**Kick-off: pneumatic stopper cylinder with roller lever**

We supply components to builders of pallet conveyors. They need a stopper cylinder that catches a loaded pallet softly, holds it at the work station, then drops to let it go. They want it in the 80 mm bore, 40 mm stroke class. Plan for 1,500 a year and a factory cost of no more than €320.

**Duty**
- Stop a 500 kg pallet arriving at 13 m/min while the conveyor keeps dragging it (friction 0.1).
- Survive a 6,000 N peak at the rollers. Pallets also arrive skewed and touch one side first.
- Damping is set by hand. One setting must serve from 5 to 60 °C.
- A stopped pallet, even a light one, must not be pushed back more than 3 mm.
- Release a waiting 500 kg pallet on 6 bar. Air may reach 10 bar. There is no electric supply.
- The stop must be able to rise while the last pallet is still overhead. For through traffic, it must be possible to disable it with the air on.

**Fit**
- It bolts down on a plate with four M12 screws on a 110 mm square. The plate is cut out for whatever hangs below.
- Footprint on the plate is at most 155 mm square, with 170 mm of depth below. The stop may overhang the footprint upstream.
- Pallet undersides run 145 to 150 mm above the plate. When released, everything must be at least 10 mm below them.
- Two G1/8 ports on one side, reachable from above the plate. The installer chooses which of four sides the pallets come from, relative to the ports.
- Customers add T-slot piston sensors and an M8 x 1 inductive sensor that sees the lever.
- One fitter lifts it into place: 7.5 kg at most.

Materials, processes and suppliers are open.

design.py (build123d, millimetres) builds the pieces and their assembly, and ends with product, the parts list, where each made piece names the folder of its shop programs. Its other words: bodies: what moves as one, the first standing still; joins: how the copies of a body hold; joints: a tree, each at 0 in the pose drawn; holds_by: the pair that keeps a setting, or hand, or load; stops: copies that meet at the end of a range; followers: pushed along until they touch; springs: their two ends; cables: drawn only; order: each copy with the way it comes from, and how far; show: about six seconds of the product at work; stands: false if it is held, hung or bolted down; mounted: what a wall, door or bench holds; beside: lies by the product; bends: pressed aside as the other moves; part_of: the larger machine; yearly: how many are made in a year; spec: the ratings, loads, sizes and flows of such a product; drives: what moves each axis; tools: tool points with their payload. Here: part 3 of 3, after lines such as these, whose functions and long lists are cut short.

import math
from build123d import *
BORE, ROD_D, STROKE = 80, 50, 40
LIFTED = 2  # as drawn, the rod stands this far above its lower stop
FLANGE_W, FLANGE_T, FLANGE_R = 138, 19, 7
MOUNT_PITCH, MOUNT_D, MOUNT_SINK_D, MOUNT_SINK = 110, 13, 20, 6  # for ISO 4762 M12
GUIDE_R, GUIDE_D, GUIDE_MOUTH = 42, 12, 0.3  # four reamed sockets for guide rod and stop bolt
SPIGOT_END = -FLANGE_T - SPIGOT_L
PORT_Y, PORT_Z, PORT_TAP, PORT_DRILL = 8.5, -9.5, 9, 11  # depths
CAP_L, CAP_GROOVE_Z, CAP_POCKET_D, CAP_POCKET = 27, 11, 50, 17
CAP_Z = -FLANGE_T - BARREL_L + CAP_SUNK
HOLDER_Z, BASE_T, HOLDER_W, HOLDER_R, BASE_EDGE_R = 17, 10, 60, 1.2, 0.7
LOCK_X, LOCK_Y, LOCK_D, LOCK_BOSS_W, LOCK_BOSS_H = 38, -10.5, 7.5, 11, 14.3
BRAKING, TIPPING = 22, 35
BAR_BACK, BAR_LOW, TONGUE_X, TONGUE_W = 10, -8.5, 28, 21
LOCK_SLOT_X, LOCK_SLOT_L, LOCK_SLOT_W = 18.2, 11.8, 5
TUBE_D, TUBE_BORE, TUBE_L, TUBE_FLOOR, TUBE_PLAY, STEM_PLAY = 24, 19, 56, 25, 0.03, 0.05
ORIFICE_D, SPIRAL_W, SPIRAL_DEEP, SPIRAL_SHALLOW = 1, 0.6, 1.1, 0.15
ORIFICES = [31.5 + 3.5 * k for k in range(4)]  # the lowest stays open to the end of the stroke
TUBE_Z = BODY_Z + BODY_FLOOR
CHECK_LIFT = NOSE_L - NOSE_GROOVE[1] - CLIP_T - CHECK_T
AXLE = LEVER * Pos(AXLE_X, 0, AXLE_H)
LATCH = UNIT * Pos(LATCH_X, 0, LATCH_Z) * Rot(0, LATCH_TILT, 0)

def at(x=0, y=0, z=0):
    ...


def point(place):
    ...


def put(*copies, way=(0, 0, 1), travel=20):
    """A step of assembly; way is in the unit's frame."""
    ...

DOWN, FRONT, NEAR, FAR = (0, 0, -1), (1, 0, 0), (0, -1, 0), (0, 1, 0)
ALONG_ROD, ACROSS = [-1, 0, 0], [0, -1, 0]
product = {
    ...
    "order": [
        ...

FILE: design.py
        {"group": "ram", "steps": [put("Piston-1"), put("Cushion-2", travel=50), put("Magnet ring-1", way=DOWN, travel=35), put("Piston seal-1", way=DOWN, travel=30),
                                   put("Wear ring-1", way=DOWN), put("Piston O-ring-1"), put("Piston rod-1", travel=50)]},
        put("@ram", travel=120),
        {"group": "cover", "steps": [put("Flange-1"), put("Rod bush-1", way=DOWN, travel=50), put("Rod seal-1"), put("Wiper-1"), put("Gland ring-1"),
                                     put("Cover O-ring-2", way=DOWN, travel=35), put("Passage O-ring-1", "Passage O-ring-2", way=DOWN, travel=40)]},
        put("@cover", travel=90),
        put(*[f"Body screw-{k}" for k in (1, 2, 3, 4)], travel=50),
        put("Stop washer-1"),
        put("Stop bolt-1", travel=30),
        {"group": "latch", "steps": [put("Latch-1"), put("Latch spring-1", way=FAR)]},
        {"group": "head", "steps": [put("Holder-1"), put("Lock guide-1", way=DOWN), put("@latch", way=FRONT, travel=80),
                                    put("Latch sleeve-1", way=NEAR), put("Latch sleeve-2", way=FAR), put("Latch screw-1", way=NEAR), put("Latch screw-2", way=FAR),
                                    put("Lock pin-1", way=DOWN, travel=35), put("Lock spring-1", travel=70), put("Lock collar-1", travel=70), put("Lock ring-1", travel=70)]},
        put("@head", travel=30),  # screwed on to 430 N m with the rod pulled out, against a splined key in the rod's flutes
        put("Holder set screw-1", "Set screw tip-1", way=FAR),
        put("Guide rod-1", travel=50),
        {"group": "cap", "steps": [put("End cap-1"), put("Cover O-ring-1"), put("Cushion-1")]},
        put("@cap", way=DOWN, travel=50),
        put("Cap circlip-1", way=DOWN),
        {"group": "tube", "steps": [put("Pressure tube-1"), put("Stem O-ring-1", way=DOWN)]},
        {"group": "sleeve", "steps": [put("Metering sleeve-1"), put("Adjuster dowel-1", way=FRONT)]},
        {"group": "gland", "steps": [put("Absorber gland-1"), put("Accumulator-1", way=DOWN), put("Accumulator-2", way=DOWN), put("Gland O-ring-1", way=DOWN, travel=25),
                                     put("Plunger seal-1")]},
        {"group": "plunger", "steps": [put("Plunger-1"), put("Check ring-1", way=DOWN), put("Circlip 12-2", way=DOWN), put("@gland", travel=60),
                                       put("Seal retainer-1", travel=30), put("Thrust bolt-1")]},
        # The body is filled with silicone damper oil, 50 cSt, before the plunger goes in, and bled through the stem; the oil is not drawn
        {"group": "absorber", "steps": [put("Absorber body-1"), put("@sleeve", travel=90), put("@tube", travel=105),
                                        put("Circlip 12-1", way=DOWN), put("Return spring-1", travel=85), put("@plunger", travel=65),
                                        put("Absorber circlip-1", travel=30), put("Bleed ball-1", way=DOWN), put("Bleed screw-1", way=DOWN)]},
        put("@absorber", travel=150),  # the knob is turned until the tang drops into the piston's slot, then back to its stop, which is zero
        put("Absorber lock screw-1", way=FRONT, travel=35),
        {"group": "lever", "steps": [put("Lever-1"), put("Lever bush-1", way=NEAR), put("Lever bush-2", way=FAR), put("Roller axle-1", way=NEAR, travel=55),
                                     put("Roller-1", way=NEAR), put("Roller washer-1", way=NEAR), put("Circlip 10-1", way=NEAR),
                                     put("Roller-2", way=FAR), put("Roller washer-2", way=FAR), put("Circlip 10-2", way=FAR),
                                     put("Lever spring-1", way=FRONT, travel=40)]},
        put("@lever", travel=65),
        put("Pivot pin-1", way=NEAR, travel=75),
        put("Circlip 12-3", way=NEAR), put("Circlip 12-4", way=FAR),
        put("Hold-down pin-1", way=FAR),
    ],
    "show": [
        {"move": {"lift": STROKE - LIFTED}, "seconds": 0.9},
        {"move": {"lever": BRAKING, "check valve": CHECK_LIFT, "near roller": 30, "far roller": 30}, "seconds": 1.2},
        {"move": {"lift": -LIFTED, "near roller": -150, "far roller": -150}, "seconds": 1},
        {"move": {"lever": 0, "check valve": 0}, "seconds": 0.5},
        {"move": {"lift": STROKE - LIFTED, "lever": -30, "near roller": -400, "far roller": -400}, "seconds": 1.1},
        {"move": {"lever": 0}, "seconds": 0.5},
        {"move": {"lift": 0}, "seconds": 0.8},
    ],
    "stands": False,
    "mounted": ["Flange-1"],
    "beside": ["Hold-down pin-1"],
    "part_of": "pallet conveyor",
    "spec": {
        "size": [None, FLANGE_W, None],
        "grams": 6350,
        "mates": [["Flange-1", "G1/8"], ["Flange-1", f"holes {MOUNT_PITCH}"]],
        # 130 N on the latch are twice what pulls the lock pin from under the tooth at a friction of 0.3; greased it takes 30 N.
        # 575 N on the guide rod: a skewed pallet of 500 kg is stopped by one roller, with the head up.
        "loads": [{"in": "Barrel-1", "bar": 10}, {"on": "Roller axle-1", "newtons": 6000, "way": [0, 0, -1], "at": point(AXLE)},
                  {"on": "Latch-1", "newtons": 130, "way": ALONG_ROD, "at": point(LATCH * Pos(LOCK_SLOT_X + 2, LOCK_Y, BAR_LOW))},
                  {"on": "Guide rod-1", "newtons": 575, "way": ACROSS, "at": point(at(-GUIDE_R, 0, HOLDER_Z + BASE_T / 2 + STROKE - LIFTED))}],
        "flows": [{"of": "air", "bar": 10, "in": point(at(FLANGE_W / 2 - 2, PORT_Y, PORT_Z)), "out": point(at(z=CAP_Z + CAP_L - 5)), "bore": 3},
                  {"of": "air", "bar": 10, "in": point(at(FLANGE_W / 2 - 2, -PORT_Y, PORT_Z)), "out": point(at(-BORE / 2 + 5, 0, SPIGOT_END - 10)), "bore": 3},
                  {"of": "oil", "bar": 180, "in": point(at(TUBE_BORE / 2 - 1.5, 0, TUBE_Z + ORIFICES[0])), "out": point(at(TUBE_D / 2 + 1, 0, TUBE_Z + TUBE_L)), "bore": SPIRAL_W}],
        # The head has to go down against the drag of a waiting pallet; 600 N is an estimate.
        "work": [{"drive": "lift", "by": "fluid", "out": "lift", "travel": STROKE, "newtons": 600, "rated": 1838}],
    },
}
